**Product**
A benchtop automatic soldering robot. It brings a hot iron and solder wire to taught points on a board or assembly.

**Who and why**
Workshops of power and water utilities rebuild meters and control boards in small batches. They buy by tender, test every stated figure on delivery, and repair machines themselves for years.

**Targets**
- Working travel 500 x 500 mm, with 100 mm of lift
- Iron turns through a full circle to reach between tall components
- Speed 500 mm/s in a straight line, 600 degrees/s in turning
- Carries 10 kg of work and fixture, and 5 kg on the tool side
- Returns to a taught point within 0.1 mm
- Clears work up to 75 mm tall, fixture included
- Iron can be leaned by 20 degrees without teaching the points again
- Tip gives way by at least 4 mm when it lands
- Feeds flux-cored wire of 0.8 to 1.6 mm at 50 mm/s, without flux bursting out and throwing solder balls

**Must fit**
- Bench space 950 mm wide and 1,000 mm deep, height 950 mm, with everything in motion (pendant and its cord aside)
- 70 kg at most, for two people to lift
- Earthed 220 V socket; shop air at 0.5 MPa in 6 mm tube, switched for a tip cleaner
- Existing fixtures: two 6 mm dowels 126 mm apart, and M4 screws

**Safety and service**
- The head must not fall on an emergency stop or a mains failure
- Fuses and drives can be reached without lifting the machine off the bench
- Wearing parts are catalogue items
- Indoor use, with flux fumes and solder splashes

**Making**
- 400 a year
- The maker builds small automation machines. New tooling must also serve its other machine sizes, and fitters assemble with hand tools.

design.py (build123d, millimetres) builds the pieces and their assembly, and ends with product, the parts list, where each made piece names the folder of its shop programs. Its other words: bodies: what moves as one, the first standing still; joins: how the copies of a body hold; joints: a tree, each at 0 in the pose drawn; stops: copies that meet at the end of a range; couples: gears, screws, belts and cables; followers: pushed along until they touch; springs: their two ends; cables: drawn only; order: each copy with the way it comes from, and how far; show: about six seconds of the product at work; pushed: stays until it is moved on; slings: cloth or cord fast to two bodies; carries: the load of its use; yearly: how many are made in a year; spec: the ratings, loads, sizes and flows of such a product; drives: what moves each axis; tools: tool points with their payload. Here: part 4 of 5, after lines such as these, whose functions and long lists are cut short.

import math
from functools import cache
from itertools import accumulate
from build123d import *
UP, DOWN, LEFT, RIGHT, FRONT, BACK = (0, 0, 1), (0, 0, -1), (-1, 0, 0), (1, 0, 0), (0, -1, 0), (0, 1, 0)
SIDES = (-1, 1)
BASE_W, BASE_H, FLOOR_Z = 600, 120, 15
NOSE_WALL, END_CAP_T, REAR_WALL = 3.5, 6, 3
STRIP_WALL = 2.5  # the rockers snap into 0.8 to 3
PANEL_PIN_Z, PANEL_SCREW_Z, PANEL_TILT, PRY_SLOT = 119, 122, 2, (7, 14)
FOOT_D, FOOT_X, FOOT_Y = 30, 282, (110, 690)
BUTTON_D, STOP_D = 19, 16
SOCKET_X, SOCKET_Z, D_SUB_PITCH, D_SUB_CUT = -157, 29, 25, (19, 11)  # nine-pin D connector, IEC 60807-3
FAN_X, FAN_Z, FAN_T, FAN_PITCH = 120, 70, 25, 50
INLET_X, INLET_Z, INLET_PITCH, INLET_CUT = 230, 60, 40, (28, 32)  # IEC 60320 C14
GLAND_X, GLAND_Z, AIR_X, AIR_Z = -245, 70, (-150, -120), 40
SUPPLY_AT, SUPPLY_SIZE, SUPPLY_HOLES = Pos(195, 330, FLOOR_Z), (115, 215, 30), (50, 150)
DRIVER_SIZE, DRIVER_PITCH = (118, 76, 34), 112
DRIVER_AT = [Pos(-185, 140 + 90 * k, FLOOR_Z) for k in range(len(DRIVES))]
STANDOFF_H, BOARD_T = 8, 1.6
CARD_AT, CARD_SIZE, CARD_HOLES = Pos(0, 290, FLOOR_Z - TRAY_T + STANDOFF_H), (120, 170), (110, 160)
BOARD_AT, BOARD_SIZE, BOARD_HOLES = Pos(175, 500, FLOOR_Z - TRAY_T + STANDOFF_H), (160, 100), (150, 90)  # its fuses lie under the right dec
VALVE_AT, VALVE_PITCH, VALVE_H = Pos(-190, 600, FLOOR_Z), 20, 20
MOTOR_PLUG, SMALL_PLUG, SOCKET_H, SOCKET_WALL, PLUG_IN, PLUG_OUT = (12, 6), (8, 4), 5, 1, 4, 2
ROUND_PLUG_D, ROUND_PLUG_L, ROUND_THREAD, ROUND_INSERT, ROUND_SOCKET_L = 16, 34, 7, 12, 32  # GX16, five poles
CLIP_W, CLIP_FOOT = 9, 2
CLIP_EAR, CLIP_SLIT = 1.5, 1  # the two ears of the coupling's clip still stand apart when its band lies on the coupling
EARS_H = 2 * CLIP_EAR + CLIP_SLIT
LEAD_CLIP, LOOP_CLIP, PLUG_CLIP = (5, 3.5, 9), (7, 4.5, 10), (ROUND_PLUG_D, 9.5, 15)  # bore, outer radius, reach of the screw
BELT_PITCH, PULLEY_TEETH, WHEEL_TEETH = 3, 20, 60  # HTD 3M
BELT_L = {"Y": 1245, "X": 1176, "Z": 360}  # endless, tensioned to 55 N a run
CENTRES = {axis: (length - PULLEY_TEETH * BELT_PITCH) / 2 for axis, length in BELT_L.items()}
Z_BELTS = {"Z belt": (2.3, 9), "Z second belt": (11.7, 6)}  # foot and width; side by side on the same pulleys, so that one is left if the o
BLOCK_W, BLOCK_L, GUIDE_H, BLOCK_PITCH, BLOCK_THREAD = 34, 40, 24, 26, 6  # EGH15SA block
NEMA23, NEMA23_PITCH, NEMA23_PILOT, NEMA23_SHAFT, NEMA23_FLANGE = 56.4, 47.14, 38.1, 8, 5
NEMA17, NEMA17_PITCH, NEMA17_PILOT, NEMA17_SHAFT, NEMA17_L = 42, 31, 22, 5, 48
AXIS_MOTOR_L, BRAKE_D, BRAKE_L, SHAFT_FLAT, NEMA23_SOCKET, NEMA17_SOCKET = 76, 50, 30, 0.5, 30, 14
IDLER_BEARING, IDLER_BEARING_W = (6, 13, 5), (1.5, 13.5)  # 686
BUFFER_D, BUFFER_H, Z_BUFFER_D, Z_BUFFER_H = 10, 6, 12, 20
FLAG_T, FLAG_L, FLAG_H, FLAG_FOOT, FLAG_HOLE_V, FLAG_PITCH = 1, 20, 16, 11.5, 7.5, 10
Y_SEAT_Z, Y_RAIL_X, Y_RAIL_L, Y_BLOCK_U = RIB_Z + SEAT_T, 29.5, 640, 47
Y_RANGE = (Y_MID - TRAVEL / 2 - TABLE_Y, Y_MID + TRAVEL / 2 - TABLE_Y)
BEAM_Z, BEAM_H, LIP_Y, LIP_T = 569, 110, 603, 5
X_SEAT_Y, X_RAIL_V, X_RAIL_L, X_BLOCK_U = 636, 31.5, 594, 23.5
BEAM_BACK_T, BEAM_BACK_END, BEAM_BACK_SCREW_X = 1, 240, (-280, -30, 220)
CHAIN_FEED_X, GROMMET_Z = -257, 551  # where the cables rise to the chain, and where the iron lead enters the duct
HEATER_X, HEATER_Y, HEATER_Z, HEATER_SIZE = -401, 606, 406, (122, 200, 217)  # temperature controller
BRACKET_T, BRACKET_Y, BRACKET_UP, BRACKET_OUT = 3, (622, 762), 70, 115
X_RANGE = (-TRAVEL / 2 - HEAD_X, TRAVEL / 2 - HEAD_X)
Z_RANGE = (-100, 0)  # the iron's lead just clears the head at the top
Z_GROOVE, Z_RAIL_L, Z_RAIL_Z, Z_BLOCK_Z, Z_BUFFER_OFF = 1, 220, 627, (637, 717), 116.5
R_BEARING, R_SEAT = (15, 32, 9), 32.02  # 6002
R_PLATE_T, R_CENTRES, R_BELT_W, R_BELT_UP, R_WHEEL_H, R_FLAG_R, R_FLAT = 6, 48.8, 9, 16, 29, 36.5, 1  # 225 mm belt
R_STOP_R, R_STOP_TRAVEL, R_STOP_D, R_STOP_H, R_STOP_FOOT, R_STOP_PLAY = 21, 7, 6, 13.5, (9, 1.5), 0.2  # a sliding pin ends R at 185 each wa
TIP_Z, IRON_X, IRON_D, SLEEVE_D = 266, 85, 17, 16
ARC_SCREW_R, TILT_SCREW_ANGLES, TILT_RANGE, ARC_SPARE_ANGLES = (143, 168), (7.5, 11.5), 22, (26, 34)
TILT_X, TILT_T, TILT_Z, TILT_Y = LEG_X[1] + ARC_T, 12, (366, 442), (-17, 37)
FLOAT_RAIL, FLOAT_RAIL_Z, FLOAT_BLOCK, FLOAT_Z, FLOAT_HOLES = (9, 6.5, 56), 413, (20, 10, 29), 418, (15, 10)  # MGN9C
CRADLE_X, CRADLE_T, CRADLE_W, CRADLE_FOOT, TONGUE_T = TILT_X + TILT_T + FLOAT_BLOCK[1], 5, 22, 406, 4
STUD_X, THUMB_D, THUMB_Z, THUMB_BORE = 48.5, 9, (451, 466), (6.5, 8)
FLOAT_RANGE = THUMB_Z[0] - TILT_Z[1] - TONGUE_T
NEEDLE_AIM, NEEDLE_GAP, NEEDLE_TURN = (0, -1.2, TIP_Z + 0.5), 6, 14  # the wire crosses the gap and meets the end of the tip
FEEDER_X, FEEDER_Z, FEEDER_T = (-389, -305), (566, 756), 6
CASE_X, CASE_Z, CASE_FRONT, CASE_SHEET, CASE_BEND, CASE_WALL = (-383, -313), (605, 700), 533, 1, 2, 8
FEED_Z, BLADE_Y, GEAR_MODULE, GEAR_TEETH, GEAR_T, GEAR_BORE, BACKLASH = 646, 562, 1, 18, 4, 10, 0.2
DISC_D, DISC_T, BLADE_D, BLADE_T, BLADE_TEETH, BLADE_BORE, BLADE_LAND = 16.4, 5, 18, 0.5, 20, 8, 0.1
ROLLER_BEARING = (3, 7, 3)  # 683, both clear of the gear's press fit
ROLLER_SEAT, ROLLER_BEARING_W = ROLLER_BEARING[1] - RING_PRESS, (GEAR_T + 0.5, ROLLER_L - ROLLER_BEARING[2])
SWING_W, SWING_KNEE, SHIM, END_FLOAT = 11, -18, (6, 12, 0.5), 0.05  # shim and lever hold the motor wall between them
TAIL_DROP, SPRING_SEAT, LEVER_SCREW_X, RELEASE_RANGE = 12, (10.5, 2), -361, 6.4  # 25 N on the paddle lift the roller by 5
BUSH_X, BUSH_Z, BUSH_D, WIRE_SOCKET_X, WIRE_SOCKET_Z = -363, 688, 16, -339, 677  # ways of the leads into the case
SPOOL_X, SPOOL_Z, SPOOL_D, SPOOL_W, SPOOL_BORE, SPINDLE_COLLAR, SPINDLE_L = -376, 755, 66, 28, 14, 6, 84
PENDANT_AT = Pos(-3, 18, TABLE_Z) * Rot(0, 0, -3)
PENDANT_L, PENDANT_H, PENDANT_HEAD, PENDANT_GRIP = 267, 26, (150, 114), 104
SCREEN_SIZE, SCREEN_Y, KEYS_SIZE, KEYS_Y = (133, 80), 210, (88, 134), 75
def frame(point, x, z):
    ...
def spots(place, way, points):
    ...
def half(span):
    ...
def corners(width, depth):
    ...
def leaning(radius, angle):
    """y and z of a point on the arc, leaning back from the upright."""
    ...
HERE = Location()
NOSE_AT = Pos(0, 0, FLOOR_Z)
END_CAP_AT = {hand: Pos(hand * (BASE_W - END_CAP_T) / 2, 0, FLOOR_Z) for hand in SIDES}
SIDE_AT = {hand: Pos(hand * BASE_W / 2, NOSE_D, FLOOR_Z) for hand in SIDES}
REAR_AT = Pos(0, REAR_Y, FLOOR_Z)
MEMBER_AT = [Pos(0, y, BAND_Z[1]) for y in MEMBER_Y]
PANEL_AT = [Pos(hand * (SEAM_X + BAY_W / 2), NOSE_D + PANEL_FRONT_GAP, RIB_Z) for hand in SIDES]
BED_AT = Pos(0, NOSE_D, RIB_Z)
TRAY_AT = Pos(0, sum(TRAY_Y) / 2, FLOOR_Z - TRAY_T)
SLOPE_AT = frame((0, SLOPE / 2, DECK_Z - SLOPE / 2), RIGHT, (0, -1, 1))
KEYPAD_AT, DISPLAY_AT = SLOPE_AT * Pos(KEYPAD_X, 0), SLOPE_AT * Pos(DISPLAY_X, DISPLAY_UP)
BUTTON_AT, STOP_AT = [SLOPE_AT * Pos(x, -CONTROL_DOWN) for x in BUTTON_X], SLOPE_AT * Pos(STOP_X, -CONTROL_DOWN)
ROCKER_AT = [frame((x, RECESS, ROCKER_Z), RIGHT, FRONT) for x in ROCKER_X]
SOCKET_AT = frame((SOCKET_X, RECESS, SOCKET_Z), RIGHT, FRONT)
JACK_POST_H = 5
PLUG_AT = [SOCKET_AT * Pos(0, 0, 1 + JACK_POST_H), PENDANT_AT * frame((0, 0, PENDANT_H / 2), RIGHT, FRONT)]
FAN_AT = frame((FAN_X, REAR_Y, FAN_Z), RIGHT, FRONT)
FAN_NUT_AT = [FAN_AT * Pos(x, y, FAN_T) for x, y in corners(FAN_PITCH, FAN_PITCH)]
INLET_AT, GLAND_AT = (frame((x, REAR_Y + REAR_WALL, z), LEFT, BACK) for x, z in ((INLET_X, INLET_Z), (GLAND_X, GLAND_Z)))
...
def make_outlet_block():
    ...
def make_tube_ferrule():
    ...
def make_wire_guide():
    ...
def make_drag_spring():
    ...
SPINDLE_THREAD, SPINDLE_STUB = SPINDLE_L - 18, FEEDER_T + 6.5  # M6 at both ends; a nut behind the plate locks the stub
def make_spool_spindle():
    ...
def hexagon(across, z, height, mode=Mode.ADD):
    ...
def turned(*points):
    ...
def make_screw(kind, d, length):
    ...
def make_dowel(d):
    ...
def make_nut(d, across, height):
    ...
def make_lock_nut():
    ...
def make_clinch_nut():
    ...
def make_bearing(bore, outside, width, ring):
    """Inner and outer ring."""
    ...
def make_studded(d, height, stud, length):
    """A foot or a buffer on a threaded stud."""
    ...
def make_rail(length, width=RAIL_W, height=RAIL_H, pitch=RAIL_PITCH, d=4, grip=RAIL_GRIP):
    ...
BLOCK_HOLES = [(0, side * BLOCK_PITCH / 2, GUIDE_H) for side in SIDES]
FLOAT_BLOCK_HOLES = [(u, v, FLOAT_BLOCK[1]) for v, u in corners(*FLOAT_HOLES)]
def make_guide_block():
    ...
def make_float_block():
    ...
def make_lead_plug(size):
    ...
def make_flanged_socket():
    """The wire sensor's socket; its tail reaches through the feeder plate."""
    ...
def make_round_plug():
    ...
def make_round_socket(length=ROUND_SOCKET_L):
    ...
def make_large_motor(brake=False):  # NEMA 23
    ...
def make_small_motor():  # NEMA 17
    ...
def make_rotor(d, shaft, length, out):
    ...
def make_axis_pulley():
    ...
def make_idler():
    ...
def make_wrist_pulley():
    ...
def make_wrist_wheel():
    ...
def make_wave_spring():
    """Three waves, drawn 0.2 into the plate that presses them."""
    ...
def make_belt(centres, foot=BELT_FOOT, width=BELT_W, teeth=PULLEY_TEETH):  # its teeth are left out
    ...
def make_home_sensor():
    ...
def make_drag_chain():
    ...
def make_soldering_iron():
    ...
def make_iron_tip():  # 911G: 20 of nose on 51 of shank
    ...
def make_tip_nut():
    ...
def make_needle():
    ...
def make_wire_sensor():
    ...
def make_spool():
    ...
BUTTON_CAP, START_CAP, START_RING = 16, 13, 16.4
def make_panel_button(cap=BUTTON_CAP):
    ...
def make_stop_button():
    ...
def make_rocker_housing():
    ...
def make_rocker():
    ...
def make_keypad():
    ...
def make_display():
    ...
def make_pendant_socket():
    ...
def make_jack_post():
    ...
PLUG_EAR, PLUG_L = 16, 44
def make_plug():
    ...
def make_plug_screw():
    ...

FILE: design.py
def make_pendant():
    head, neck = PENDANT_HEAD[0] / 2, PENDANT_L - PENDANT_HEAD[1]
    grip = PENDANT_GRIP / 2
    with BuildPart() as pendant:
        with BuildSketch() as plan:
            Polygon((grip, 0), (grip, neck - 12), (head, neck), (head, PENDANT_L), (-head, PENDANT_L), (-head, neck), (-grip, neck - 12), (-grip, 0), align=None)
            fillet(plan.vertices(), 11)
        extrude(amount=PENDANT_H)
        fillet(pendant.edges().group_by(Axis.Z)[-1] + pendant.edges().group_by(Axis.Z)[0], 4)
        with BuildSketch(Plane.XY.offset(9)):  # seam of the two shells
            add(plan.sketch)
            offset(amount=-0.5, mode=CUT)
        extrude(amount=0.6, mode=CUT)
        with BuildSketch(Plane.XY.offset(2.5)):
            add(plan.sketch)
            offset(amount=-6)
        extrude(amount=PENDANT_H - 9, mode=CUT)
        window(Pos(0, SCREEN_Y, PENDANT_H), *SCREEN_SIZE, 1.5, 4)
        window(Pos(0, KEYS_Y, PENDANT_H), *KEYS_SIZE, 1.5, 0.6)
        socket = PENDANT_AT.inverse() * PLUG_AT[1]
        window(socket, 18, 9, 2, 5)
        drill(HERE, [socket * Pos(x, 0) for x in half(D_SUB_PITCH)], 3, 5)
    return pendant.part


def make_pendant_screen():
    with BuildPart() as screen:
        block(half(SCREEN_SIZE[0] - 12), half(SCREEN_SIZE[1] - 10), (0, 2))
    return screen.part


def make_pendant_keys():
    columns, rows = [16.2 * k for k in range(-2, 3)], [-52 + 10.6 * k for k in range(7)]
    jogs = [(-27, y) for y in (28, 39, 50)] + [(-8, 50), (-8, 36), (10, 41), (10, 29), (28, 50), (28, 36)]
    with BuildPart() as keys:
        with BuildSketch():
            RectangleRounded(*KEYS_SIZE, 1.5)
        extrude(amount=0.6)
        with BuildSketch(Plane.XY.offset(0.6)):
            with Locations(*[(x, y) for x in columns for y in rows], *jogs):
                Rectangle(14, 8.6)
            patch([columns[-1] + x for x in half(14)], rows[:2])  # the tall enter key
        extrude(amount=0.5)
    return keys.part


HEATER_HOLES = [HEATER_AT.inverse() * place * Pos(0, 0, -BRACKET_T) for place in HEATER_SCREWS.places]

HEATER_KEYS, HEATER_DISPLAY_Z, HEATER_SWITCH_Z = [(x, 0, 112) for x in (-22.5, 0, 22.5)], 148, 28
HEATER_PANEL_SCREWS = [(hand * x, 0, z) for x, z in ((44, 8), (46, HEATER_SIZE[2] - 7), (54, 109), (44, 148)) for hand in SIDES]


def make_temperature_controller():
    width, depth, height = HEATER_SIZE
    socket = make_round_socket(ROUND_THREAD + 1)
    with BuildPart() as case:
        block(half(width), (0, depth), (0, height))
        block(half(width - 6), (4, depth - 4), (8, height - 3), CUT)
        drill(HERE, HEATER_HOLES, 4, 7)
        add(HEATER_AT.inverse() * STATION_SOCKET_AT * socket)
    return case.part


def make_controller_screw():
    with BuildPart() as head:
        revolve(profile((0, 0), (3, 0), (3, 0.6), (2, 1.4), (0, 1.4)), Axis.Z)
        for length, width in ((3, 0.7), (0.7, 3)):
            block(half(length), half(width), (0.4, 1.4), CUT)
    return head.part


def make_slab(width, depth, height):
    with BuildPart() as slab:
        Box(width, depth, height, align=ON)
    return slab.part


def make_power_supply():
    width, depth, height = SUPPLY_SIZE
    with BuildPart() as supply:
        Box(width, depth, height, align=ON)
        block(half(width - 10), (depth / 2 - 18, depth / 2), (16, height), CUT)  # terminal strip
        rod(56, (0, -40, height), DOWN, 2, CUT)  # its fan
        drill(HERE, spots(HERE, DOWN, [(x, y, 0) for x, y in corners(*SUPPLY_HOLES)]), 4, 5.5)
    return supply.part


def make_driver():
    width, depth, height = DRIVER_SIZE
    with BuildPart() as driver:
        block(half(width + 4), half(depth), (0, 3))
        block(half(width - 16), half(depth), (0, height - 10))
        block(half(width - 16), (-depth / 2, depth / 2 - 14), (0, height))
        for xs in ((-48, -6), (6, 48)):
            block(xs, (depth / 2 - 12, depth / 2 - 2), (0, height))  # plugs: power and motor, signals
        drill(HERE, [Pos(x, 0, 3) for x in half(DRIVER_PITCH)], 4.5, 3)
    return driver.part


def make_motion_card():
    width, depth = CARD_SIZE
    with BuildPart() as card:
        Box(width, depth, BOARD_T, align=ON)
        for hand in SIDES:
            block((hand * (width / 2 - 12), hand * (width / 2 - 2)), half(depth - 24), (0, 14))  # plugs
        block(half(70), (-depth / 2 + 2, -depth / 2 + 12), (0, 14))
        block(half(28), half(28), (0, 5))
        drill(HERE, [Pos(x, y, BOARD_T) for x, y in corners(*CARD_HOLES)], 3.2, BOARD_T)
    return card.part


def make_fan():
    with BuildPart() as fan:
        with BuildSketch():
            RectangleRounded(60, 60, 4)
            Circle(28.5, mode=CUT)
            Circle(13)
            with PolarLocations(20, 7):
                Rectangle(19, 2, rotation=20)
            discs(4.5, corners(FAN_PITCH, FAN_PITCH), CUT)
        extrude(amount=FAN_T)
    return fan.part


def make_mains_inlet():
    with BuildPart() as inlet:
        with BuildSketch():
            RectangleRounded(48, 36, 4)
            discs(3.4, [(x, 0) for x in half(INLET_PITCH)], CUT)
        extrude(amount=3)
        with BuildSketch():
            RectangleRounded(INLET_CUT[0] - 0.4, INLET_CUT[1] - 0.4, 3)
        extrude(amount=-45)
        window(Pos(0, 5, 3), 24, 16, 2, 16)
    return inlet.part


def make_gland():
    with BuildPart() as gland:
        hexagon(15, 0, 3.5)
        revolve(profile((0, -8), (6, -8), (6, 5.5), (8.3, 5.5), (8.3, 17), (6, 22), (0, 22)), Axis.Z)
        rod(6.2, (0, 0, -8), UP, 30, CUT)
    return gland.part


def make_grommet(bore, hole, wall):
    r = hole / 2
    return turned((bore / 2, -2), (r + 2, -2), (r + 2, 0), (r, 0), (r, wall), (r + 0.7, wall), (r - 0.5, wall + 2.5), (bore / 2, wall + 2.5))


def make_air_union():
    with BuildPart() as union:
        hexagon(15, 0, 5)
        rod(12, (0, 0, -18), UP, 28)
        rod(6, (0, 0, -18), UP, 28, CUT)
    return union.part


def make_air_valve():
    with BuildPart() as valve:
        block(half(50), half(22), (0, VALVE_H))
        rod(11, (0, 0, VALVE_H), UP, 8)
        block(half(11), (-34, 11), (VALVE_H + 4, 44))  # coil
        drill(HERE, [Pos(x, 0, VALVE_H) for x in half(VALVE_PITCH)], 4.3, VALVE_H)
        for x in half(AIR_X[1] - AIR_X[0]):
            rod(12, (x, 11, 11), BACK, 14)  # push-in port for 6 mm tube
            rod(6, (x, 11, 11), BACK, 14, CUT)
    return valve.part


def make_lead_clip(bore, radius, reach):
    with BuildPart() as clip:
        with BuildSketch(Plane.XZ):
            discs(2 * radius, [(0, radius)])
            patch((0, reach + CLIP_W / 2), (0, CLIP_FOOT))
            discs(bore, [(0, radius)], CUT)
        extrude(amount=CLIP_W / 2, both=True)
        rod(CLEARANCE[3], (reach, 0, 0), UP, CLIP_FOOT, CUT)
    return clip.part


def make_plug_clip():
    """A band round the coupling; the screw draws its upper ear toward the lower one."""
    bore, radius, reach = PLUG_CLIP
    with BuildPart() as clip:
        with BuildSketch(Plane.XZ):
            discs(2 * radius, [(0, radius)])
            patch((0, reach + CLIP_W / 2), (0, EARS_H))
            discs(bore, [(0, radius)], CUT)
            patch((0, reach + CLIP_W), (CLIP_EAR, CLIP_EAR + CLIP_SLIT), mode=CUT)
            patch((0, radius / 2), (CLIP_EAR, radius), mode=CUT)
        extrude(amount=CLIP_W / 2, both=True)
        rod(CLEARANCE[3], (reach, 0, 0), UP, EARS_H, CUT)
    return clip.part


def make_earth_lug():
    with BuildPart() as lug:
        with BuildSketch():
            Circle(4.2)
            patch(half(5), (0, 18))
            Circle(2.15, mode=CUT)
        extrude(amount=LUG_T)
        block(half(5), (9, 18), (0, 5))
    return lug.part


# ================================================================ Assembly
def fitted(piece):
    """Every screw of one kind and size, in its place."""
    return [place * Pos(0, 0, s.lift) * make_screw(s.kind, s.d, s.length) for s in Screws.every if s.piece == piece for place in s.places]


def washers(kind, d):
    return [place for s in Screws.every if (s.washer, s.d) == (kind, d) for place in s.places] * sleeve(*WASHERS[kind][d])


def dowels(d):
    return [place * Pos(0, 0, -DOWEL_HELD[d]) for pins in Dowels.every if pins.d == d for place in pins.places] * make_dowel(d)


BEHIND_PANEL = Pos(0, 0, -NOSE_WALL - 3)
SPOOL_END = SPINDLE_COLLAR + SPOOL_W
DRAG_END = SPOOL_END + WASHER_T + DRAG_SPRING_L

if __name__ == "__main__":
    idler_inner, idler_outer = make_bearing(*IDLER_BEARING, 8.2)
    wrist_inner, wrist_outer = make_bearing(*R_BEARING, 20.4)
    roller_inner, roller_outer = make_bearing(*ROLLER_BEARING, 4.3)
    idler_bearings = [at * Pos(0, 0, w) for at in IDLER_AT.values() for w in IDLER_BEARING_W]
    roller_bearings = [ROLLER_AT * Pos(0, 0, w) for w in ROLLER_BEARING_W]
    assembly = Compound(children=[
        SIDE_AT[-1] * make_left_side(),  # Left side-1
        SIDE_AT[1] * make_right_side(),  # Right side-1
        *(MEMBER_AT * make_cross_member()),  # Cross member
        BED_AT * make_table_bed(),  # Table bed-1
        *(PANEL_AT * make_deck_panel()),  # Deck panel
        NOSE_AT * make_front_profile(),  # Front profile-1
        END_CAP_AT[-1] * make_left_end_cap(),  # Left end cap-1
        END_CAP_AT[1] * make_right_end_cap(),  # Right end cap-1
        REAR_AT * make_rear_profile(),  # Rear profile-1
        TRAY_AT * make_floor_tray(),  # Floor tray-1
        *([at * Rot(180, 0, 0) for at in FOOT_AT] * make_studded(FOOT_D, FLOOR_Z, 8, 12)),  # Foot
        KEYPAD_AT * make_keypad(),  # Keypad-1
        DISPLAY_AT * make_display(),  # Display-1
        *(BUTTON_AT[:-1] * make_panel_button()),  # Panel button
        BUTTON_AT[-1] * make_panel_button(START_CAP),  # Start button-1
        BUTTON_AT[-1] * Pos(0, 0, 1) * sleeve(START_CAP, START_RING, 1),  # Start ring-1
        *([at * BEHIND_PANEL for at in BUTTON_AT] * make_nut(BUTTON_D, 22, 3)),  # Button nut
        STOP_AT * make_stop_button(),  # Stop button-1
        STOP_AT * BEHIND_PANEL * make_nut(STOP_D, 19, 3),  # Stop nut-1
        *(ROCKER_AT * make_rocker_housing()),  # Rocker housing
        ROCKER_AT[0] * make_rocker(),  # Drive rocker-1
        ROCKER_AT[1] * make_rocker(),  # Mains rocker-1
        SOCKET_AT * make_pendant_socket(),  # Pendant socket-1
        *([SOCKET_AT * Pos(x, 0, 1) for x in half(D_SUB_PITCH)] * make_jack_post()),  # Jack post
        *([SOCKET_AT * Pos(x, 0, -STRIP_WALL - 2.4) * Rot(0, 0, 30) for x in half(D_SUB_PITCH)] * make_nut(3, 5.5, 2.4)),  # Jack nut
        *(PLUG_AT * make_plug()),  # Pendant plug
        *([at * Pos(x, 0, PLUG_EAR) for at in PLUG_AT for x in half(D_SUB_PITCH)] * make_plug_screw()),  # Plug screw
        PENDANT_AT * make_pendant(),  # Pendant-1
        PENDANT_AT * Pos(0, SCREEN_Y, PENDANT_H - 4) * make_pendant_screen(),  # Pendant screen-1
        PENDANT_AT * Pos(0, KEYS_Y, PENDANT_H - 0.6) * make_pendant_keys(),  # Pendant keys-1
        FAN_AT * make_fan(),  # Fan-1
        *(FAN_NUT_AT * make_nut(4, 7, 3.2)),  # Fan nut
        INLET_AT * make_mains_inlet(),  # Mains inlet-1
        GLAND_AT * make_gland(),  # Gland-1
        *(AIR_AT * make_air_union()),  # Air union
        *([at * Pos(0, 0, -REAR_WALL - 4) for at in (GLAND_AT, *AIR_AT)] * make_nut(12, 17, 4)),  # Bulkhead nut
        SUPPLY_AT * make_power_supply(),  # Power supply-1
        *(DRIVER_AT * make_driver()),  # Stepper driver
        *(STANDOFF_AT * sleeve(3, 4.2, STANDOFF_H)),  # Standoff
        CARD_AT * make_motion_card(),  # Motion card-1
        BOARD_AT * make_interface_board(),  # Interface board-1
        VALVE_AT * make_air_valve(),  # Air valve-1
        *(list(EARTH_AT.values()) * sleeve(*WASHERS[TOOTHED][4])),  # Toothed washer M4
        *([at * Pos(0, 0, LUG_UP) for at in EARTH_AT.values()] * make_earth_lug()),  # Earth lug
        EARTH_AT["rear"] * Pos(0, 0, LUG_UP + LUG_T) * make_nut(4, 7, 3.2),  # Earth nut-1
        *((TRAY_NUT_AT + SHELF_NUT_AT) * make_clinch_nut()),  # Clinch nut
        *(Y_RAIL_AT * make_rail(Y_RAIL_L)),  # Y rail
        *(X_RAIL_AT * make_rail(X_RAIL_L)),  # X rail
        Z_RAIL_AT * make_rail(Z_RAIL_L),  # Z rail-1
        *([at for k in AXES for at in BLOCK_AT[k]] * make_guide_block()),  # Guide block
        *([MOTOR_CASE_AT["Y"], MOTOR_CASE_AT["X"]] * make_large_motor()),  # Axis motor
        *([MOTOR_AT["Y"], MOTOR_AT["X"]] * make_rotor(32, NEMA23_SHAFT, AXIS_MOTOR_L, 21)),  # Axis rotor
        MOTOR_CASE_AT["Z"] * make_large_motor(brake=True),  # Brake motor-1
        MOTOR_AT["Z"] * make_rotor(32, NEMA23_SHAFT, AXIS_MOTOR_L, 21),  # Brake rotor-1
        *(list(PULLEY_AT.values()) * make_axis_pulley()),  # Axis pulley
        *(list(TENSIONER_AT.values()) * make_tensioner()),  # Tensioner
        *(list(IDLER_AT.values()) * make_idler_post()),  # Idler post
        *(list(IDLER_AT.values()) * make_idler()),  # Idler
        *([at * Pos(0, 0, IDLER_BEARING[2]) for at in idler_bearings[::2]] * make_idler_spacer()),  # Idler spacer
        *(idler_bearings * idler_inner),  # Idler bearing inner
        *(idler_bearings * idler_outer),  # Idler bearing outer
        IDLER_AT["Y"] * make_belt(CENTRES["Y"]),  # Y belt-1
        IDLER_AT["X"] * make_belt(CENTRES["X"]),  # X belt-1
        IDLER_AT["Z"] * make_belt(CENTRES["Z"], *Z_BELTS["Z belt"]),  # Z belt-1
        IDLER_AT["Z"] * make_belt(CENTRES["Z"], *Z_BELTS["Z second belt"]),  # Z second belt-1
        *(list(ANCHOR_AT.values()) * make_belt_anchor()),  # Belt anchor
        *(list(ANCHOR_AT.values()) * make_belt_jaw()),  # Belt jaw
        *(list(SENSOR_AT.values()) * make_home_sensor()),  # Home sensor
        *([FLAG_AT["Y"], FLAG_AT["Z"]] * make_home_flag()),  # Home flag
        FLAG_AT["X"] * make_long_flag(),  # Long flag-1

        *(list(MOTOR_PLUG_AT.values()) * make_lead_plug(MOTOR_PLUG)),  # Motor plug
        *(list(SMALL_PLUG_AT.values()) * make_lead_plug(SMALL_PLUG)),  # Small plug
        SMALL_PLUG_AT["wire"] * make_flanged_socket(),  # Small socket-1
        *([STATION_SOCKET_AT, COUPLING_AT] * make_round_plug()),  # Round plug
        COUPLING_AT * make_round_socket(),  # Round socket-1
        *(BUFFER_AT * make_studded(BUFFER_D, BUFFER_H, 3, 4)),  # Buffer
        *(Z_BUFFER_AT * make_studded(Z_BUFFER_D, Z_BUFFER_H, 4, 6)),  # Z buffer
        Y_SADDLE_AT * make_table_saddle(),  # Table saddle-1
        *(END_PLATE_AT * make_end_plate()),  # End plate
        Y_COVER_AT * make_table_cover(),  # Table cover-1
        TABLE_AT * make_fixture_plate(),  # Fixture plate-1
        COLUMN_AT[-1] * make_left_column(),  # Left column-1
        COLUMN_AT[1] * make_right_column(),  # Right column-1
        *(COLUMN_CAP_AT * make_column_cap()),  # Column cap
        BEAM_AT * make_beam(),  # Beam-1
        BEAM_COVER_AT * make_beam_cover(),  # Beam cover-1
        BEAM_BACK_AT * make_duct_cover(),  # Duct cover-1
        BEAM_BACK_AT * Pos(CHAIN_FEED_X, GROMMET_Z - BEAM_Z) * make_grommet(5, 10, BEAM_BACK_T),  # Grommet-1
        X_SADDLE_AT * make_head_saddle(),  # Head saddle-1
        CHAIN_AT * make_drag_chain(),  # Drag chain-1
        BRACKET_AT * make_controller_bracket(),  # Controller bracket-1
        HEATER_AT * make_temperature_controller(),  # Temperature controller-1
        HEATER_AT * frame((0, 0, HEATER_DISPLAY_Z), RIGHT, FRONT) * make_slab(56, 34, 1),  # Controller display-1
        *(spots(HEATER_AT, FRONT, HEATER_KEYS) * turned((0, 0), (6.5, 0), (6.5, 2), (5, 3), (0, 3))),  # Controller key
        HEATER_AT * frame((0, 0, HEATER_SWITCH_Z), RIGHT, FRONT) * make_slab(15, 10, 4),  # Controller switch-1
        *(spots(HEATER_AT, FRONT, HEATER_PANEL_SCREWS) * make_controller_screw()),  # Controller screw
        PLATE_AT * make_head_plate(),  # Head plate-1
        HEAD_AT * make_head_cover(),  # Head cover-1
        LID_AT * make_head_lid(),  # Head lid-1
        HEAD_FLOOR_AT * make_head_floor(),  # Head floor-1
        SHELF_AT * make_chain_shelf(),  # Chain shelf-1
        BAR_AT * make_feeder_bar(),  # Feeder bar-1
        CLIP_AT * make_lead_clip(*LEAD_CLIP),  # Lead clip-1
        *(LOOP_CLIP_AT * make_lead_clip(*LOOP_CLIP)),  # Loop clip
        PLUG_CLIP_AT * make_plug_clip(),  # Plug clip-1
        SLIDE_AT * make_slide_plate(),  # Slide plate-1
        HOUSING_AT * make_bearing_housing(),  # Bearing housing-1
        *(R_BEARING_AT * wrist_inner),  # Wrist bearing inner
        *(R_BEARING_AT * wrist_outer),  # Wrist bearing outer
        R_SPACER_AT * make_inner_spacer(),  # Inner spacer-1
        WAVE_SPRING_AT * make_wave_spring(),  # Wave spring-1
        R_STOP_AT * make_stop_pin(),  # Stop pin-1
        R_PLATE_AT * make_motor_plate(),  # Motor plate-1
        *(SMALL_MOTOR_AT * make_small_motor()),  # Small motor
        *([R_MOTOR_AT, FEED_MOTOR_AT] * make_rotor(24, NEMA17_SHAFT, NEMA17_L, 24)),  # Small rotor
        R_MOTOR_AT * make_wrist_pulley(),  # Wrist pulley-1
        R_WHEEL_AT * make_wrist_wheel(),  # Wrist wheel-1
        R_PLATE_AT * make_belt(R_CENTRES, R_BELT_UP, R_BELT_W, WHEEL_TEETH),  # Wrist belt-1
        ARM_AT * make_wrist_shaft(),  # Wrist shaft-1
        R_WHEEL_AT * Pos(0, 0, R_WHEEL_H) * make_wrist_flag(),  # Wrist flag-1
        R_WHEEL_AT * Pos(0, 0, R_WHEEL_H + FLAG_T) * make_nut(12, 18, 6),  # Shaft nut-1
        ARM_AT * make_crank_arm(),  # Crank arm-1
        ARM_AT * make_arm_cap(),  # Arm cap-1
        ARC_AT * make_arc_plate(),  # Arc plate-1
        TILT_AT * make_tilt_plate(),  # Tilt plate-1
        FLOAT_RAIL_AT * make_rail(FLOAT_RAIL[2], *FLOAT_RAIL[:2], 20, 3, 3),  # Float rail-1
        FLOAT_BLOCK_AT * make_float_block(),  # Float block-1
        CRADLE_AT * make_iron_cradle(),  # Iron cradle-1
        CRADLE_AT * make_iron_cap(),  # Iron cap-1
        STUD_AT * Pos(0, 0, 25) * turned((0, -30), (1.15, -30), (1.5, -29.6), (1.5, 0), (0, 0)),  # Float stud-1
        STUD_AT * Pos(0, 0, TONGUE_T) * make_float_spring(),  # Float spring-1
        STUD_AT * Pos(0, 0, THUMB_Z[0] - TILT_Z[1]) * make_thumb_nut(),  # Thumb nut-1
        IRON_AT * make_soldering_iron(),  # Soldering iron-1
        IRON_AT * make_iron_tip(),  # Iron tip-1
        IRON_AT * make_tip_nut(),  # Tip nut-1
        NEEDLE_CLAMP_AT * make_needle_clamp(),  # Needle clamp-1
        ROD_AT * make_needle_rod(),  # Needle rod-1
        ROD_AT * make_rod_block(),  # Rod block-1
        SWIVEL_AT * make_needle_swivel(),  # Needle swivel-1
        NEEDLE_AT * make_needle_holder(),  # Needle holder-1
        NEEDLE_AT * Pos(0, 0, NEEDLE_GAP) * make_needle(),  # Needle-1
        FEEDER_AT * make_feeder_plate(),  # Feeder plate-1
        BUSH_AT * make_grommet(12, BUSH_D, FEEDER_T),  # Feeder grommet-1
        WALL_AT[0] * make_motor_wall(),  # Motor wall-1
        WALL_AT[1] * make_end_wall(),  # End wall-1
        CASE_AT * make_feeder_case(),  # Feeder case-1
        SKIRT_AT * make_feeder_skirt(),  # Feeder skirt-1
        HUB_AT * make_blade_hub(),  # Blade hub-1
        *([HUB_AT * Rot(0, 0, 180 / GEAR_TEETH), ROLLER_AT] * make_feed_gear()),  # Feed gear
        *([HUB_AT * Pos(0, 0, GEAR_T + k * (DISC_T + BLADE_T)) for k in range(2)] * make_blade_disc()),  # Blade disc
        HUB_AT * Pos(0, 0, GEAR_T + DISC_T) * make_scoring_blade(),  # Scoring blade-1
        HUB_AT * Pos(0, 0, STACK_L) * make_nut(8, 13, 4),  # Blade nut-1
        ROLLER_AT * make_pressure_roller(),  # Pressure roller-1
        *(roller_bearings * roller_inner),  # Roller bearing inner
        *(roller_bearings * roller_outer),  # Roller bearing outer
        roller_bearings[0] * Pos(0, 0, ROLLER_BEARING[2]) * make_roller_spacer(),  # Roller spacer-1
        ROLLER_AT * make_roller_pin(),  # Roller pin-1
        SWING_AT * make_roller_arm(),  # Roller arm-1
        ROCKER_SHAFT_AT * make_rocker_shaft(),  # Rocker shaft-1
        ROCKER_SHAFT_AT * Pos(0, 0, CASE_X[1] - CASE_X[0]) * sleeve(*SHIM),  # Arm shim-1
        LEVER_AT * make_release_lever(),  # Release lever-1
        LEVER_SPRING_AT * make_lever_spring(),  # Lever spring-1
        OUTLET_AT * make_outlet_block(),  # Outlet block-1
        FERRULE_AT * make_tube_ferrule(),  # Tube ferrule-1
        GUIDE_AT * make_wire_guide(),  # Wire guide-1
        WIRE_SENSOR_AT * make_wire_sensor(),  # Wire sensor-1
        SPINDLE_AT * make_spool_spindle(),  # Spool spindle-1
        SPINDLE_AT * Pos(0, 0, -FEEDER_T - 5.2) * make_nut(6, 10, 5.2),  # Spindle nut-1
        SPOOL_AT * make_spool(),  # Spool-1
        *([SPINDLE_AT * Pos(0, 0, z) for z in (SPOOL_END, DRAG_END)] * sleeve(6.4, 18, WASHER_T)),  # Drag washer
        SPINDLE_AT * Pos(0, 0, SPOOL_END + WASHER_T) * make_drag_spring(),  # Drag spring-1
        SPINDLE_AT * Pos(0, 0, DRAG_END + WASHER_T) * make_lock_nut(),  # Drag nut-1
        *dowels(6),  # Dowel
        *dowels(4),  # Small dowel
        *washers(PLAIN, 3),  # Washer M3
        *washers(PLAIN, 4),  # Washer M4
        *washers(TOOTHED, 5),  # Toothed washer M5
        *washers(TOOTHED, 6),  # Toothed washer M6
        *fitted("Button screw M3x6"),  # Button screw M3x6
        *fitted("Button screw M3x8"),  # Button screw M3x8
        *fitted("Button screw M3x12"),  # Button screw M3x12
        *fitted("Button screw M4x6"),  # Button screw M4x6
        *fitted("Button screw M4x8"),  # Button screw M4x8
        *fitted("Button screw M4x10"),  # Button screw M4x10
        *fitted("Button screw M4x12"),  # Button screw M4x12
        *fitted("Button screw M4x16"),  # Button screw M4x16
        *fitted("Button screw M4x35"),  # Button screw M4x35
        *fitted("Button screw M5x8"),  # Button screw M5x8
        *fitted("Button screw M5x12"),  # Button screw M5x12
        *fitted("Cap screw M3x8"),  # Cap screw M3x8
        *fitted("Cap screw M3x12"),  # Cap screw M3x12
        *fitted("Cap screw M3x16"),  # Cap screw M3x16
        *fitted("Cap screw M3x20"),  # Cap screw M3x20
        *fitted("Cap screw M3x25"),  # Cap screw M3x25
        *fitted("Cap screw M4x6"),  # Cap screw M4x6
        *fitted("Cap screw M4x10"),  # Cap screw M4x10
        *fitted("Cap screw M4x12"),  # Cap screw M4x12
        *fitted("Cap screw M4x14"),  # Cap screw M4x14
        *fitted("Cap screw M4x16"),  # Cap screw M4x16
        *fitted("Cap screw M4x20"),  # Cap screw M4x20
        *fitted("Cap screw M4x25"),  # Cap screw M4x25
        *fitted("Cap screw M5x12"),  # Cap screw M5x12
        *fitted("Cap screw M5x16"),  # Cap screw M5x16
        *fitted("Cap screw M6x20"),  # Cap screw M6x20
        *fitted("Cap screw M8x16"),  # Cap screw M8x16
        *fitted("Countersunk screw M4x12"),  # Countersunk screw M4x12
        *fitted("Countersunk screw M4x16"),  # Countersunk screw M4x16
        *fitted("Hexagon screw M3x10"),  # Hexagon screw M3x10
        *fitted("Set screw M3x4"),  # Set screw M3x4
        *fitted("Set screw M3x5"),  # Set screw M3x5
        *fitted("Set screw M3x16"),  # Set screw M3x16
        *fitted("Set screw M4x4"),  # Set screw M4x4
        *fitted("Set screw M4x8"),  # Set screw M4x8
        *fitted("Set screw M4x16"),  # Set screw M4x16
        *fitted("Set screw M4x20"),  # Set screw M4x20
    ])


# ================================================================ Product
EXTRUDED, PLATE, STEEL = "aluminium 6063-T6", "aluminium 6061-T6", "steel DC01"
SILVER, GREY, IVORY = "silver anodised aluminium", "#8e8e92 paint", "#c9cbc6 paint"


def made(material, finish, *pieces):
    return {piece: {"folder": piece.lower().replace(" ", "_"), "material": material, "finish": finish} for piece in pieces}


def bought(name, material, finish, grams=None, threads=()):
    return {"bought": name, "material": material, "finish": finish, **({"grams": grams} if grams else {}), **({"threads": list(threads)} if threads else {})}


def screwed(male, d, start, end, pitch=None):
    """A thread between two points, or two heights on the piece's axis."""
    start, end = (tuple(p) if hasattr(p, "__iter__") else (0, 0, p) for p in (start, end))
    return {"male": male, "d": d, "pitch": pitch or PITCH[d], "from": start, "to": end}


def tapped(d, depth, places):
    return [screwed(False, d, place.position, (place * Pos(0, 0, -depth)).position) for place in places]


def set_holes(at, screws, proud=0):
    return tapped(screws.d, screws.length - proud - 0.5, [at.inverse() * place * Pos(0, 0, -proud) for place in screws.places])


GUIDE = "linear guide EGR15U with EGH15SA blocks"
FLOAT_GUIDE = "linear guide MGN9C"
AXIS_MOTOR = "stepper motor NEMA 23 x 76, 2.0 N m, 3 A"
BRAKE_MOTOR = "stepper motor NEMA 23 x 76, 2.0 N m, 3 A, with a 24 V 0.3 A power-off brake of 2 N m"
SMALL_MOTOR = "stepper motor NEMA 17 x 48, 0.45 N m, 1.5 A"
PENDANT = "teach pendant 24 V 3 W with colour screen"
HEATER = "solder station controller 220 V 200 W with fuse and over-temperature cut-out"
IRON = "high-frequency robot soldering iron 48 V 200 W with thermocouple and 911G tip"
KEYPAD = "membrane keypad with three-digit LED display 5 V"
START = "metal push button 19 mm with a clear ring, 24 V 2 A"
ROCKER = "rocker switch KCD4 250 V 16 A, two-pole, lit"

# A screw that clamps less than its diameter stretches too little to stay tight. Those sizes come with a locking coat to DIN 267-27, unless they sit on toothed washers.
COATED = {s.piece for s in Screws.every if 0 < s.grip < s.d and s.washer != TOOTHED}

pieces = {
    **made(EXTRUDED, SILVER, "Left side", "Right side", "Cross member", "Table bed", "Deck panel", "Front profile", "Rear profile", "Table cover", "Table saddle",
           "Left column", "Right column", "Beam", "Beam cover", "Head saddle"),
    **made(PLATE, SILVER, "Left end cap", "Right end cap", "End plate", "Fixture plate", "Belt anchor", "Tensioner", "Head plate", "Head floor", "Feeder bar", "Slide plate",
           "Bearing housing", "Motor plate", "Crank arm", "Arm cap", "Arc plate", "Tilt plate", "Iron cradle", "Iron cap", "Needle clamp", "Rod block", "Needle swivel",
           "Feeder plate", "Motor wall", "End wall", "Roller arm", "Release lever", "Outlet block"),
    **made("aluminium 5052-H32", SILVER, "Column cap", "Duct cover"),
    **made(STEEL, "zinc steel", "Floor tray", "Home flag", "Long flag", "Wrist flag", "Chain shelf", "Belt jaw", "Controller bracket"),
    **made(STEEL, GREY, "Head cover", "Head lid"),
    **made(STEEL, IVORY, "Feeder case", "Feeder skirt"),
    **made("stainless steel 303", "stainless steel", "Idler spacer", "Inner spacer", "Stop pin", "Needle rod", "Blade hub", "Blade disc", "Roller pin", "Roller spacer",
           "Rocker shaft", "Tube ferrule", "Wire guide", "Pressure roller"),
    **made("steel C45", "chrome", "Wrist shaft"),
    **made("steel C45", "nickel", "Spool spindle"),
    **made("steel C45", "blackened steel", "Idler post"),
    **made("spring steel", "steel", "Lever spring"),
    **made("spring steel", "steel", "Scoring blade"),
    **made("stainless steel 304", "stainless steel", "Float spring", "Drag spring", "Needle holder"),
    **made("brass C360", "brass", "Feed gear", "Thumb nut"),
    **made("FR4", "green plastic", "Interface board"),
    "Foot": bought("rubber foot 30 x 15 on an M8 stud", "rubber", "black rubber", 22, [screwed(True, 8, 0, -12)]),
    "Keypad": bought(KEYPAD, "PET", "#8f94a3 plastic"),
    "Display": bought(KEYPAD, "PC", "#c8281e plastic"),
    "Panel button": bought("metal push button 19 mm, 24 V 2 A", "stainless steel", "stainless steel", 25, [screwed(True, BUTTON_D, 0, -22, 1)]),
    "Start button": bought(START, "stainless steel", "stainless steel", 25, [screwed(True, BUTTON_D, 0, -22, 1)]),
    "Start ring": bought(START, "PC", "#d4d8dc plastic"),
    "Button nut": bought("panel nut M19x1", "brass", "nickel", None, [screwed(False, BUTTON_D, 0, 3, 1)]),
    "Stop button": bought("emergency stop button 16 mm, latching, two closed contacts 24 V 3 A", "PA6", "#c0202a plastic", 20, [screwed(True, STOP_D, 0, -16, 1)]),
    "Stop nut": bought("panel nut M16x1", "brass", "nickel", None, [screwed(False, STOP_D, 0, 3, 1)]),
    "Rocker housing": bought(ROCKER, "PA6", "black plastic"),
    "Drive rocker": bought(ROCKER, "PC", "#12804e plastic"),
    "Mains rocker": bought(ROCKER, "PC", "#c0281e plastic"),
    "Pendant socket": bought("D-sub socket, nine pins", "zinc", "nickel", 8),
    "Jack post": bought("D-sub jack post M3", "brass", "nickel", None, [screwed(True, 3, 0, -6), screwed(False, 3, JACK_POST_H, 1)]),
    "Jack nut": {"bought": "ISO4032 M3"},
    "Pendant plug": bought("moulded D-sub plug, nine pins", "PVC", "black plastic", 20),
    "Plug screw": bought("D-sub thumbscrew M3", "steel", "black plastic", None, [screwed(True, 3, 0.5 - PLUG_EAR, -PLUG_EAR - 3.5)]),
    "Pendant": bought(PENDANT, "ABS", "#5c5e66 plastic", 400, tapped(3, 5, [PENDANT_AT.inverse() * PLUG_AT[1] * Pos(x, 0) for x in half(D_SUB_PITCH)])),
    "Pendant screen": bought(PENDANT, "glass", "#6fb0dc plastic"),
    "Pendant keys": bought(PENDANT, "PET", "#a9adb8 plastic"),
    "Fan": bought("fan 60 x 25, 24 V 2 W", "PBT-GF30", "black plastic", 55),
    "Fan nut": {"bought": "ISO4032 M4"},
    "Mains inlet": bought("IEC C14 inlet 250 V with filter and 4 A fuse", "PA6", "black plastic", 60),
    "Grommet": bought("split rubber grommet for a 10 mm hole, bore 5", "rubber", "black rubber"),
    "Feeder grommet": bought("split rubber grommet for a 16 mm hole, bore 12", "rubber", "black rubber"),
    "Gland": {"bought": "GLAND M12"},
    "Air union": bought("bulkhead push-in union for 6 mm tube, M12x1.5", "brass", "nickel", None, [screwed(True, 12, 0, -18, 1.5)]),
    "Bulkhead nut": bought("bulkhead lock nut M12x1.5", "brass", "nickel", None, [screwed(False, 12, 0, 4, 1.5)]),
    "Power supply": bought("enclosed switching supply 220 V to 24 V 350 W", "aluminium", "aluminium", 760, tapped(4, 5.5, spots(HERE, DOWN, [(x, y, 0) for x, y in corners(*SUPPLY_HOLES)]))),
    "Stepper driver": bought("stepper driver 20 to 50 V, to 3 A rms and 4.2 A peak, with keyed plugs", "aluminium", "black paint", 280),
    "Standoff": {"bought": "STANDOFF M3x8"},
    "Motion card": bought("five-axis motion control card 24 V 5 W, with a 5 V 0.5 A output", "FR4", "green plastic", 160),
    "Air valve": bought("solenoid valve 2/2, 24 V 3 W, 0.7 MPa", "aluminium", "aluminium", 90),
    "Earth lug": bought("ring terminal M4", "copper", "tin"),
    "Earth nut": {"bought": "ISO4032 M4"},
    "Clinch nut": {"bought": "CLINCH M4"},
    "Lead clip": bought("P-clip for 5 mm cable", "PA6", "black plastic"),
    "Loop clip": bought("P-clip for a 7 mm bundle", "PA6", "black plastic"),
    "Plug clip": bought("P-clip 16 mm", "PA6", "black plastic"),
    "Motor plug": bought("keyed plug with friction lock, four poles, 5 A", "PA6", "white plastic"),
    "Small plug": bought("keyed plug with friction lock, three poles, 3 A", "PA6", "white plastic"),
    "Small socket": bought("keyed panel socket, three poles, 3 A", "PA6", "white plastic"),
    "Round plug": bought("GX16 cable plug, five poles, 7 A", "zinc", "nickel", 18, [screwed(False, ROUND_PLUG_D, 0, 1 - ROUND_THREAD, 1)]),
    "Round socket": bought("GX16 cable socket, five poles, 7 A", "zinc", "nickel", 16, [screwed(True, ROUND_PLUG_D, 0, -ROUND_THREAD, 1)]),
    "Y rail": bought(GUIDE, "steel", "steel"),
    "X rail": bought(GUIDE, "steel", "steel"),
    "Z rail": bought(GUIDE, "steel", "steel"),
    "Guide block": bought(GUIDE, "steel", "steel", 90, tapped(4, BLOCK_THREAD, spots(HERE, UP, BLOCK_HOLES))),
    "Axis motor": bought(AXIS_MOTOR, "steel", "black paint", 780),
    "Axis rotor": bought(AXIS_MOTOR, "steel", "steel", 320),
    "Brake motor": bought(BRAKE_MOTOR, "steel", "black paint", 1100),
    "Brake rotor": bought(BRAKE_MOTOR, "steel", "steel", 340),
    "Small motor": bought(SMALL_MOTOR, "steel", "black paint", 260, tapped(3, 5, [Pos(x, y, 0) for x, y in corners(NEMA17_PITCH, NEMA17_PITCH)])),
    "Small rotor": bought(SMALL_MOTOR, "steel", "steel", 100),
    "Axis pulley": bought("timing pulley HTD 3M, 20 teeth, 15 wide, bore 8", "brass", "brass", None, set_holes(PULLEY_AT["Y"], PULLEY_SCREWS["Y"])),
    "Idler": bought("toothed idler HTD 3M, 20 teeth, 15 wide, bearing seats 13 N7", "brass", "brass"),
    "Wrist pulley": bought("timing pulley HTD 3M, 20 teeth, 9 wide, bore 5", "brass", "brass", None, set_holes(R_MOTOR_AT, R_PULLEY_SCREW)),
    "Wrist wheel": bought("timing pulley HTD 3M, 60 teeth, 9 wide, bore 15", "aluminium", "aluminium", None, set_holes(R_WHEEL_AT, R_WHEEL_SCREW, proud=10)),
    **{f"{k} belt": bought(f"timing belt HTD {BELT_L[k]}-3M-15", "rubber", "black rubber") for k in ("Y", "X")},
    **{name: bought(f"timing belt HTD {BELT_L['Z']}-3M-{width}", "rubber", "black rubber") for name, (_, width) in Z_BELTS.items()},
    "Wrist belt": bought("timing belt HTD 225-3M-9", "rubber", "black rubber"),
    **{f"{use} bearing {ring}": bought(f"BEARING {size} with two shields", "steel", "steel") for use, size in (("Idler", 686), ("Wrist", 6002), ("Roller", 683)) for ring in ("inner", "outer")},
    "Home sensor": bought("slotted photo sensor 24 V 15 mA", "PBT-GF30", "black plastic"),
    "Buffer": bought("polyurethane buffer 10 x 6 on an M3 stud", "TPU", "black rubber", None, [screwed(True, 3, 0, -4)]),
    "Z buffer": bought("polyurethane buffer 12 x 20 on an M4 stud", "TPU", "black rubber", None, [screwed(True, 4, 0, -6)]),
    **{name: {"bought": f"ISO2338 {d}x{DOWEL_L}"} for d, name in DOWEL_NAME.items()},
    "Wave spring": {**bought("wave spring for a 6002 bearing, 100 N at 2 mm", "spring steel", "steel"), "flexible": True},
    "Arm shim": bought("shim washer DIN 988 6 x 12 x 0.5", "steel", "steel"),
    "Drag chain": {**bought("drag chain 15 x 40, radius 48, 26 links, with opening crossbars and strain-relief combs", "PA6", "#28282a plastic"), "flexible": True},
    "Temperature controller": bought(HEATER, "steel", "#262428 paint", 3000,
                                     tapped(4, 7, HEATER_HOLES) + [screwed(True, ROUND_PLUG_D, *[(HEATER_AT.inverse() * STATION_SOCKET_AT * Pos(0, 0, z)).position for z in (0, -ROUND_THREAD)], 1)]),
    "Controller display": bought(HEATER, "glass", "#4a4e62 plastic"),
    "Controller key": bought(HEATER, "ABS", "#12804e plastic"),
    "Controller switch": bought(HEATER, "PC", "#b0303a plastic"),
    "Controller screw": bought(HEATER, "steel", "nickel"),
    "Shaft nut": {"bought": "ISO4035 M12x1"},
    "Float rail": bought(FLOAT_GUIDE, "steel", "steel"),
    "Float block": bought(FLOAT_GUIDE, "steel", "steel", 16, tapped(3, 3.6, spots(HERE, UP, FLOAT_BLOCK_HOLES))),
    "Float stud": {"bought": "ROD M3x30"},
    "Soldering iron": bought(IRON, "stainless steel", "stainless steel", 95, [screwed(True, 12, 52, 76, 1)]),
    "Iron tip": bought(IRON, "copper", "nickel"),
    "Tip nut": bought(IRON, "stainless steel", "stainless steel", None, [screwed(False, 12, 52, 76, 1)]),
    "Needle": bought("stainless needle tube 14 G, thin wall, one end flared", "stainless steel", "stainless steel"),
    "Blade nut": {"bought": "ISO4035 M8x0.75"},
    "Wire sensor": bought("wire run-out sensor 24 V on an M4 stud", "stainless steel", "stainless steel", None, [screwed(True, 4, 0, -6)]),
    "Spool": bought("spool of flux-cored solder wire 1.0 mm, 250 g", "PS", "#dcdee6 plastic", 280),
    "Drag washer": bought("large washer ISO 7093 M6", "steel", "zinc steel"),
    "Drag nut": {"bought": "ISO7040 M6"},
    "Spindle nut": {"bought": "ISO4032 M6"},
    **{f"{PLAIN} M{d}": {"bought": f"ISO7089 M{d}", "finish": "stainless steel"} for d in WASHERS[PLAIN]},
    **{f"{TOOTHED} M{d}": bought(f"toothed lock washer DIN 6798 A M{d}", "stainless steel", "stainless steel") for d in WASHERS[TOOTHED]},
    **{s.piece: {"bought": f"{STANDARD[s.kind]} M{s.d}x{s.length}" + (" with pre-applied thread lock" if s.piece in COATED else ""), "finish": "stainless steel"} for s in Screws.every},
    DEPTH_SCREW.piece: bought("set screw ISO 4026 M3x16 with a nylon locking patch", "stainless steel", "stainless steel", None, [screwed(True, 3, 0, -DEPTH_SCREW.length)]),
}
pieces["Wrist shaft"]["threads"] = [screwed(True, 12, R_THREAD[0] + 2, R_THREAD[1], 1)]
pieces["Blade hub"]["threads"] = [screwed(True, 8, *HUB_THREAD, 0.75)]
pieces["Spool spindle"]["threads"] = [screwed(True, 6, -1.6, -SPINDLE_STUB), screwed(True, 6, SPINDLE_THREAD, SPINDLE_L)]
pieces["Feeder plate"]["threads"] = tapped(6, FEEDER_T, [FEEDER_AT.inverse() * SPINDLE_AT])


def copies(piece, *numbers):
    return [f"{piece}-{n}" for n in numbers]


def one(*names):
    return [f"{name}-1" for name in names]


NUMBER = {"Y": 1, "X": 2, "Z": 3}  # of each axis's copy of the shared pieces
BLOCKS = {"Y": copies("Guide block", 1, 2, 3, 4), "X": copies("Guide block", 5, 6, 7, 8), "Z": copies("Guide block", 9, 10)}
RAILS = {"Y": copies("Y rail", 1, 2), "X": copies("X rail", 1, 2), "Z": one("Z rail")}
BELTS = {"Y": one("Y belt"), "X": one("X belt"), "Z": one(*Z_BELTS)}
MOTORS = {"Y": one("Axis motor", "Axis rotor"), "X": ["Axis motor-2", "Axis rotor-2"], "Z": one("Brake motor", "Brake rotor")}


def of(axis, *names):
    return [f"{name}-{NUMBER[axis]}" for name in names]


def rings(axis, ring):
    return copies(f"Idler bearing {ring}", 2 * NUMBER[axis] - 1, 2 * NUMBER[axis])


MOTOR_PLUGS, SMALL_PLUGS = ({k: f"{piece}-{n + 1}" for n, k in enumerate(places)} for piece, places in (("Motor plug", MOTOR_PLUG_AT), ("Small plug", SMALL_PLUG_AT)))
MOTOR_SOCKETS = {**{k: MOTORS[k][0] for k in AXES}, "R": "Small motor-1", "feed": "Small motor-2"}
SMALL_SOCKETS = {**{k: f"Home sensor-{n + 1}" for n, k in enumerate(SENSOR_AT)}, "brake": "Brake motor-1", "wire": "Small socket-1"}
TRAY_NUTS = copies("Clinch nut", *range(1, len(TRAY_NUT_AT) + 1))
SHELF_NUTS = copies("Clinch nut", len(TRAY_NUTS) + 1, len(TRAY_NUTS) + 2)

bodies = {
    "frame": [],
    "table": BLOCKS["Y"] + of("Y", "Belt anchor", "Belt jaw", "Home flag") + one("Table saddle", "Fixture plate"),
    "pendant": one("Pendant", "Pendant screen", "Pendant keys") + ["Pendant plug-2"] + copies("Plug screw", 3, 4),
    "carriage": BLOCKS["X"] + of("X", "Belt anchor", "Belt jaw") + of("Z", "Tensioner", "Idler post", "Idler spacer", "Home sensor") + rings("Z", "inner") + copies("Z buffer", 1, 2) + SHELF_NUTS
    + ["Small motor-2", "Round plug-2", "Drag washer-2"] + [MOTOR_PLUGS[k] for k in ("Z", "feed")] + [SMALL_PLUGS[k] for k in ("Z", "brake", "wire")]
    + one("Head saddle", "Head plate", "Head cover", "Head lid", "Head floor", "Chain shelf", "Feeder bar", "Long flag", "Z rail", *Z_BELTS, "Brake motor", "Feeder plate", "Motor wall", "End wall",
          "Lead clip", "Loop clip", "Plug clip", "Round socket", "Small socket", "Spindle nut", "Feeder grommet", "Feeder case", "Feeder skirt", "Lever spring", "Outlet block", "Tube ferrule",
          "Wire guide", "Wire sensor", "Spool spindle", "Drag washer", "Drag spring", "Drag nut"),
    "slide": BLOCKS["Z"] + of("Z", "Belt anchor", "Belt jaw") + copies("Wrist bearing outer", 1, 2) + ["Home flag-2", "Home sensor-4", "Loop clip-2", MOTOR_PLUGS["R"], SMALL_PLUGS["R"]]
    + one("Slide plate", "Bearing housing", "Wave spring", "Motor plate", "Small motor", "Wrist belt"),
    "stop pin": one("Stop pin"),
    "wrist": copies("Wrist bearing inner", 1, 2) + one("Wrist shaft", "Inner spacer", "Wrist wheel", "Wrist flag", "Shaft nut", "Crank arm", "Arm cap", "Arc plate"),
    "tilt": one("Tilt plate", "Float rail", "Float stud", "Float spring", "Thumb nut"),
    "float": one("Float block", "Iron cradle", "Iron cap", "Soldering iron", "Iron tip", "Tip nut", "Needle clamp", "Needle rod", "Rod block", "Needle swivel", "Needle holder", "Needle"),
    **{f"{k} rotor": MOTORS[k][1:] + of(k, "Axis pulley") for k in AXES},
    **{f"{k} idler": of(k, "Idler") + rings(k, "outer") for k in AXES},
    "R rotor": one("Small rotor", "Wrist pulley"),
    "blade": ["Small rotor-2"] + copies("Blade disc", 1, 2) + one("Blade hub", "Feed gear", "Scoring blade", "Blade nut"),
    "lever": copies("Roller bearing inner", 1, 2) + one("Release lever", "Rocker shaft", "Roller arm", "Arm shim", "Roller pin", "Roller spacer"),
    "roller": copies("Roller bearing outer", 1, 2) + ["Feed gear-2", "Pressure roller-1"],
    "spool": one("Spool"),
}
for pattern in Screws.every:
    if pattern.body != "frame":
        bodies[pattern.body] += pattern.copies + pattern.washers
for pattern in Dowels.every:
    if pattern.body != "frame":
        bodies[pattern.body] += pattern.copies


def along(place, axis=UP):
    """An axis of a place, in the product's frame."""
    return tuple(round(v, 6) for v in (place * Pos(*axis)).position - place.position)


def point(place, *offset):
    return tuple(round(v, 3) for v in (place * Pos(*offset or (0, 0, 0))).position)


def joint(name, kind, on, moves, place, axis=UP, **more):
    return {"name": name, "type": kind, "on": on, "moves": moves, "at": point(place), "axis": along(place, axis), **more}


joints = [
    *[joint(k, "slide", HOST[k], RIDER[k], BLOCK_AT[k][0], RIGHT, range=span) for k, span in zip(AXES, (Y_RANGE, X_RANGE, Z_RANGE))],
    joint("R", "hinge", "slide", "wrist", HOUSING_AT, range=(-180, 180)),
    joint("feed", "hinge", "carriage", "blade", HUB_AT),
    joint("lean", "hinge", "wrist", "tilt", WRIST * Pos(TILT_X, 0, TIP_Z), LEFT, range=(0, TILT_RANGE), holds_by=[TILT_SCREWS.washers[0], "Arc plate-1"]),  # the curved key in the arc's groove turns it about the tip
    joint("float", "slide", "tilt", "float", FLOAT_BLOCK_AT, RIGHT, range=(0, FLOAT_RANGE)),
    *[joint(f"{k} motor", "hinge", HOST[k], f"{k} rotor", PULLEY_AT[k]) for k in AXES],
    *[joint(f"{k} idler", "hinge", HOST[k], f"{k} idler", IDLER_AT[k]) for k in AXES],
    joint("R stop", "slide", "slide", "stop pin", R_STOP_AT, RIGHT, range=half(2 * R_STOP_TRAVEL)),
    joint("R motor", "hinge", "slide", "R rotor", R_MOTOR_AT),
    joint("release", "hinge", "carriage", "lever", LEVER_AT, RIGHT, range=(0, RELEASE_RANGE)),
    joint("roller", "hinge", "lever", "roller", ROLLER_AT),
    joint("spool", "hinge", "carriage", "spool", SPOOL_AT, holds_by=one("Drag washer", "Spool")),
    joint("pendant", "slide", "table", "pendant", PENDANT_AT, range=(0, 60), loose=True),
]
PULLEY_TURN = 360 / (PULLEY_TEETH * BELT_PITCH)  # degrees a millimetre
couples = [
    *[{"follows": f"{k} motor", "drive": k, "ratio": PULLEY_TURN, "between": of(k, "Axis pulley", "Belt anchor"), "belt": f"{k} belt-1"} for k in AXES],
    *[{"follows": f"{k} idler", "drive": f"{k} motor", "between": of(k, "Idler", "Axis pulley"), "belt": BELTS[k][-1]} for k in AXES],
    {"follows": "R motor", "drive": "R", "ratio": WHEEL_TEETH / PULLEY_TEETH, "between": one("Wrist pulley", "Wrist wheel"), "belt": "Wrist belt-1"},
    {"follows": "roller", "drive": "feed", "ratio": -1, "between": copies("Feed gear", 2, 1)},
]

joins = [
    *[[a, b, "press"] for k in AXES for a, b in (of(k, "Idler post", "Tensioner"), *[(ring, *of(k, "Idler")) for ring in rings(k, "outer")])],
    *[[ring, "Pressure roller-1", "press"] for ring in copies("Roller bearing outer", 1, 2)],
    *[[part, "Floor tray-1", "press"] for part in copies("Standoff", *range(1, len(STANDOFF_AT) + 1)) + TRAY_NUTS],  # clinched
    *[[nut, "Chain shelf-1", "press"] for nut in SHELF_NUTS],  # clinched
    *[[pin, holder, "press"] for pins in Dowels.every for pin, holder in zip(pins.copies, pins.holders)],  # m6 in H7, drawn at their nominal size
    *[[plugs[k], sockets[k], "press"] for plugs, sockets in ((MOTOR_PLUGS, MOTOR_SOCKETS), (SMALL_PLUGS, SMALL_SOCKETS)) for k in plugs],  # friction locks
    *[[ring, "Bearing housing-1", "glue"] for ring in copies("Wrist bearing outer", 1, 2)],  # retaining compound, cured under the wave spring's preload
    ["Round socket-1", "Plug clip-1", "clamp"],
    *[[housing, "Front profile-1", "snap"] for housing in copies("Rocker housing", 1, 2)],
    ["Keypad-1", "Front profile-1", "glue"],  # self-adhesive
    ["Head lid-1", "Head cover-1", "weld"],  # TIG, dressed before coating
    ["Needle-1", "Needle holder-1", "solder"],  # silver-brazed by torch
    *[[jaw, "Wrist shaft-1", "clamp"] for jaw in one("Crank arm", "Arm cap")], *[[jaw, "Soldering iron-1", "clamp"] for jaw in one("Iron cradle", "Iron cap")],
    ["Feed gear-1", "Blade hub-1", "press"], ["Feed gear-2", "Pressure roller-1", "press"],
    ["Roller pin-1", "Roller arm-1", "press"], ["Rocker shaft-1", "Roller arm-1", "press"],
]


# ---------------------------------------------------------------- Order of assembly
# Set screws, nuts on shafts and all uncoated screws that travel go in with medium threadlocker.
# The depth screw and the float's stud have a nylon patch, so that what is set on them stays set.
# A tensioner and the R motor go on slacked off, with their screws loose; they are locked once the belt is on and taut.
def put(what, way=UP, travel=40, **more):
    return {"put": [what] if isinstance(what, str) else what, "from": way, "travel": travel, **more}


def by_way(names, places, travel):
    """One step for the copies that come the same way."""
    ways = {}
    for copy, place in zip(names, places):
        ways.setdefault(along(place), []).append(copy)
    return [put(alike, way, travel) for way, alike in ways.items()]


def screw_in(*patterns):
    return [step for screws in patterns for names in (screws.washers, screws.copies) for step in by_way(names, screws.places, screws.length + max(screws.room, 8))]


def press_in(pins):
    return by_way(pins.copies, pins.places, DOWEL_L)


def plug_in(motors=(), small=()):
    return [put(names[k], along(places[k]), 2 * PLUG_IN) for names, places, keys in ((MOTOR_PLUGS, MOTOR_PLUG_AT, motors), (SMALL_PLUGS, SMALL_PLUG_AT, small)) for k in keys]


def earth(name):
    """Toothed washer and lug of an earth point."""
    n = list(EARTH_AT).index(name) + 1
    return [put(f"{piece}-{n}", along(EARTH_AT[name]), 12) for piece in (f"{TOOTHED} M4", "Earth lug")]


def group(name, way, travel, *steps, **more):
    """Built on the bench, then put in as one."""
    flat = [step for item in steps for step in (item if isinstance(item, list) else [item])]
    return [{"group": name, "steps": flat}, put("@" + name, way, travel, **more)]


def belt_axis(k):
    """Rails, motor, idler, belt and anchor of one axis."""
    out, back = along(AXES[k]), along(AXES[k], DOWN)
    inner, outer = rings(k, "inner"), rings(k, "outer")
    return [
        put(RAILS[k], out), *screw_in(RAIL_SCREWS[k]),
        *group(f"{k} drive", back, 110, put(MOTORS[k]), put(of(k, "Axis pulley"), out), screw_in(PULLEY_SCREWS[k])), *screw_in(MOTOR_SCREWS[k]),
        *group(f"{k} tensioner", back, 70, put(of(k, "Tensioner")), put(of(k, "Idler post"), out)), *screw_in(TENSIONER_SCREWS[k]),
        *group(f"{k} idler wheel", out, 40, put(of(k, "Idler")), put([inner[0], outer[0]], back), put(of(k, "Idler spacer"), out), put([inner[1], outer[1]], out)), *screw_in(POST_SCREWS[k]),
        *[{"put": [belt], "in_place": "wound"} for belt in BELTS[k]], *screw_in(JACK_SCREWS[k]), put(of(k, "Belt anchor"), out), put(of(k, "Belt jaw"), out), *screw_in(JAW_SCREWS[k]),
        put(of(k, "Home sensor"), UP if k == "X" else out), *screw_in(SENSOR_SCREWS[k]),
    ]


def slide_on(k):
    """The blocks of an axis, over both ends of its rails."""
    return [put(BLOCKS[k][end::2], along(AXES[k], way), 160 if k == "Z" else 700) for end, way in enumerate((LEFT, RIGHT))]


def hook_in(k):
    """A deck panel comes from above with its rear end raised; its pins slide into the front profile, and it is let down."""
    pins, back = PANEL_DOWELS[k], [round(v, 2) for v in leaning(DOWEL_HELD[4], PANEL_TILT)]
    return [{"group": f"deck {k + 1}", "steps": [put(pins.holders[0]), *press_in(pins)]},
            {"put": [f"@deck {k + 1}"], "turn": {"at": point(pins.places[0]), "axis": RIGHT, "angle": PANEL_TILT}, "path": [(0, back[1], back[0]), (0, 0, 40)]}]


OUT, ACROSS, NORMAL = along(WRIST, RIGHT), along(WRIST, LEFT), along(SLOPE_AT)
INWARD = along(SLOPE_AT, DOWN)
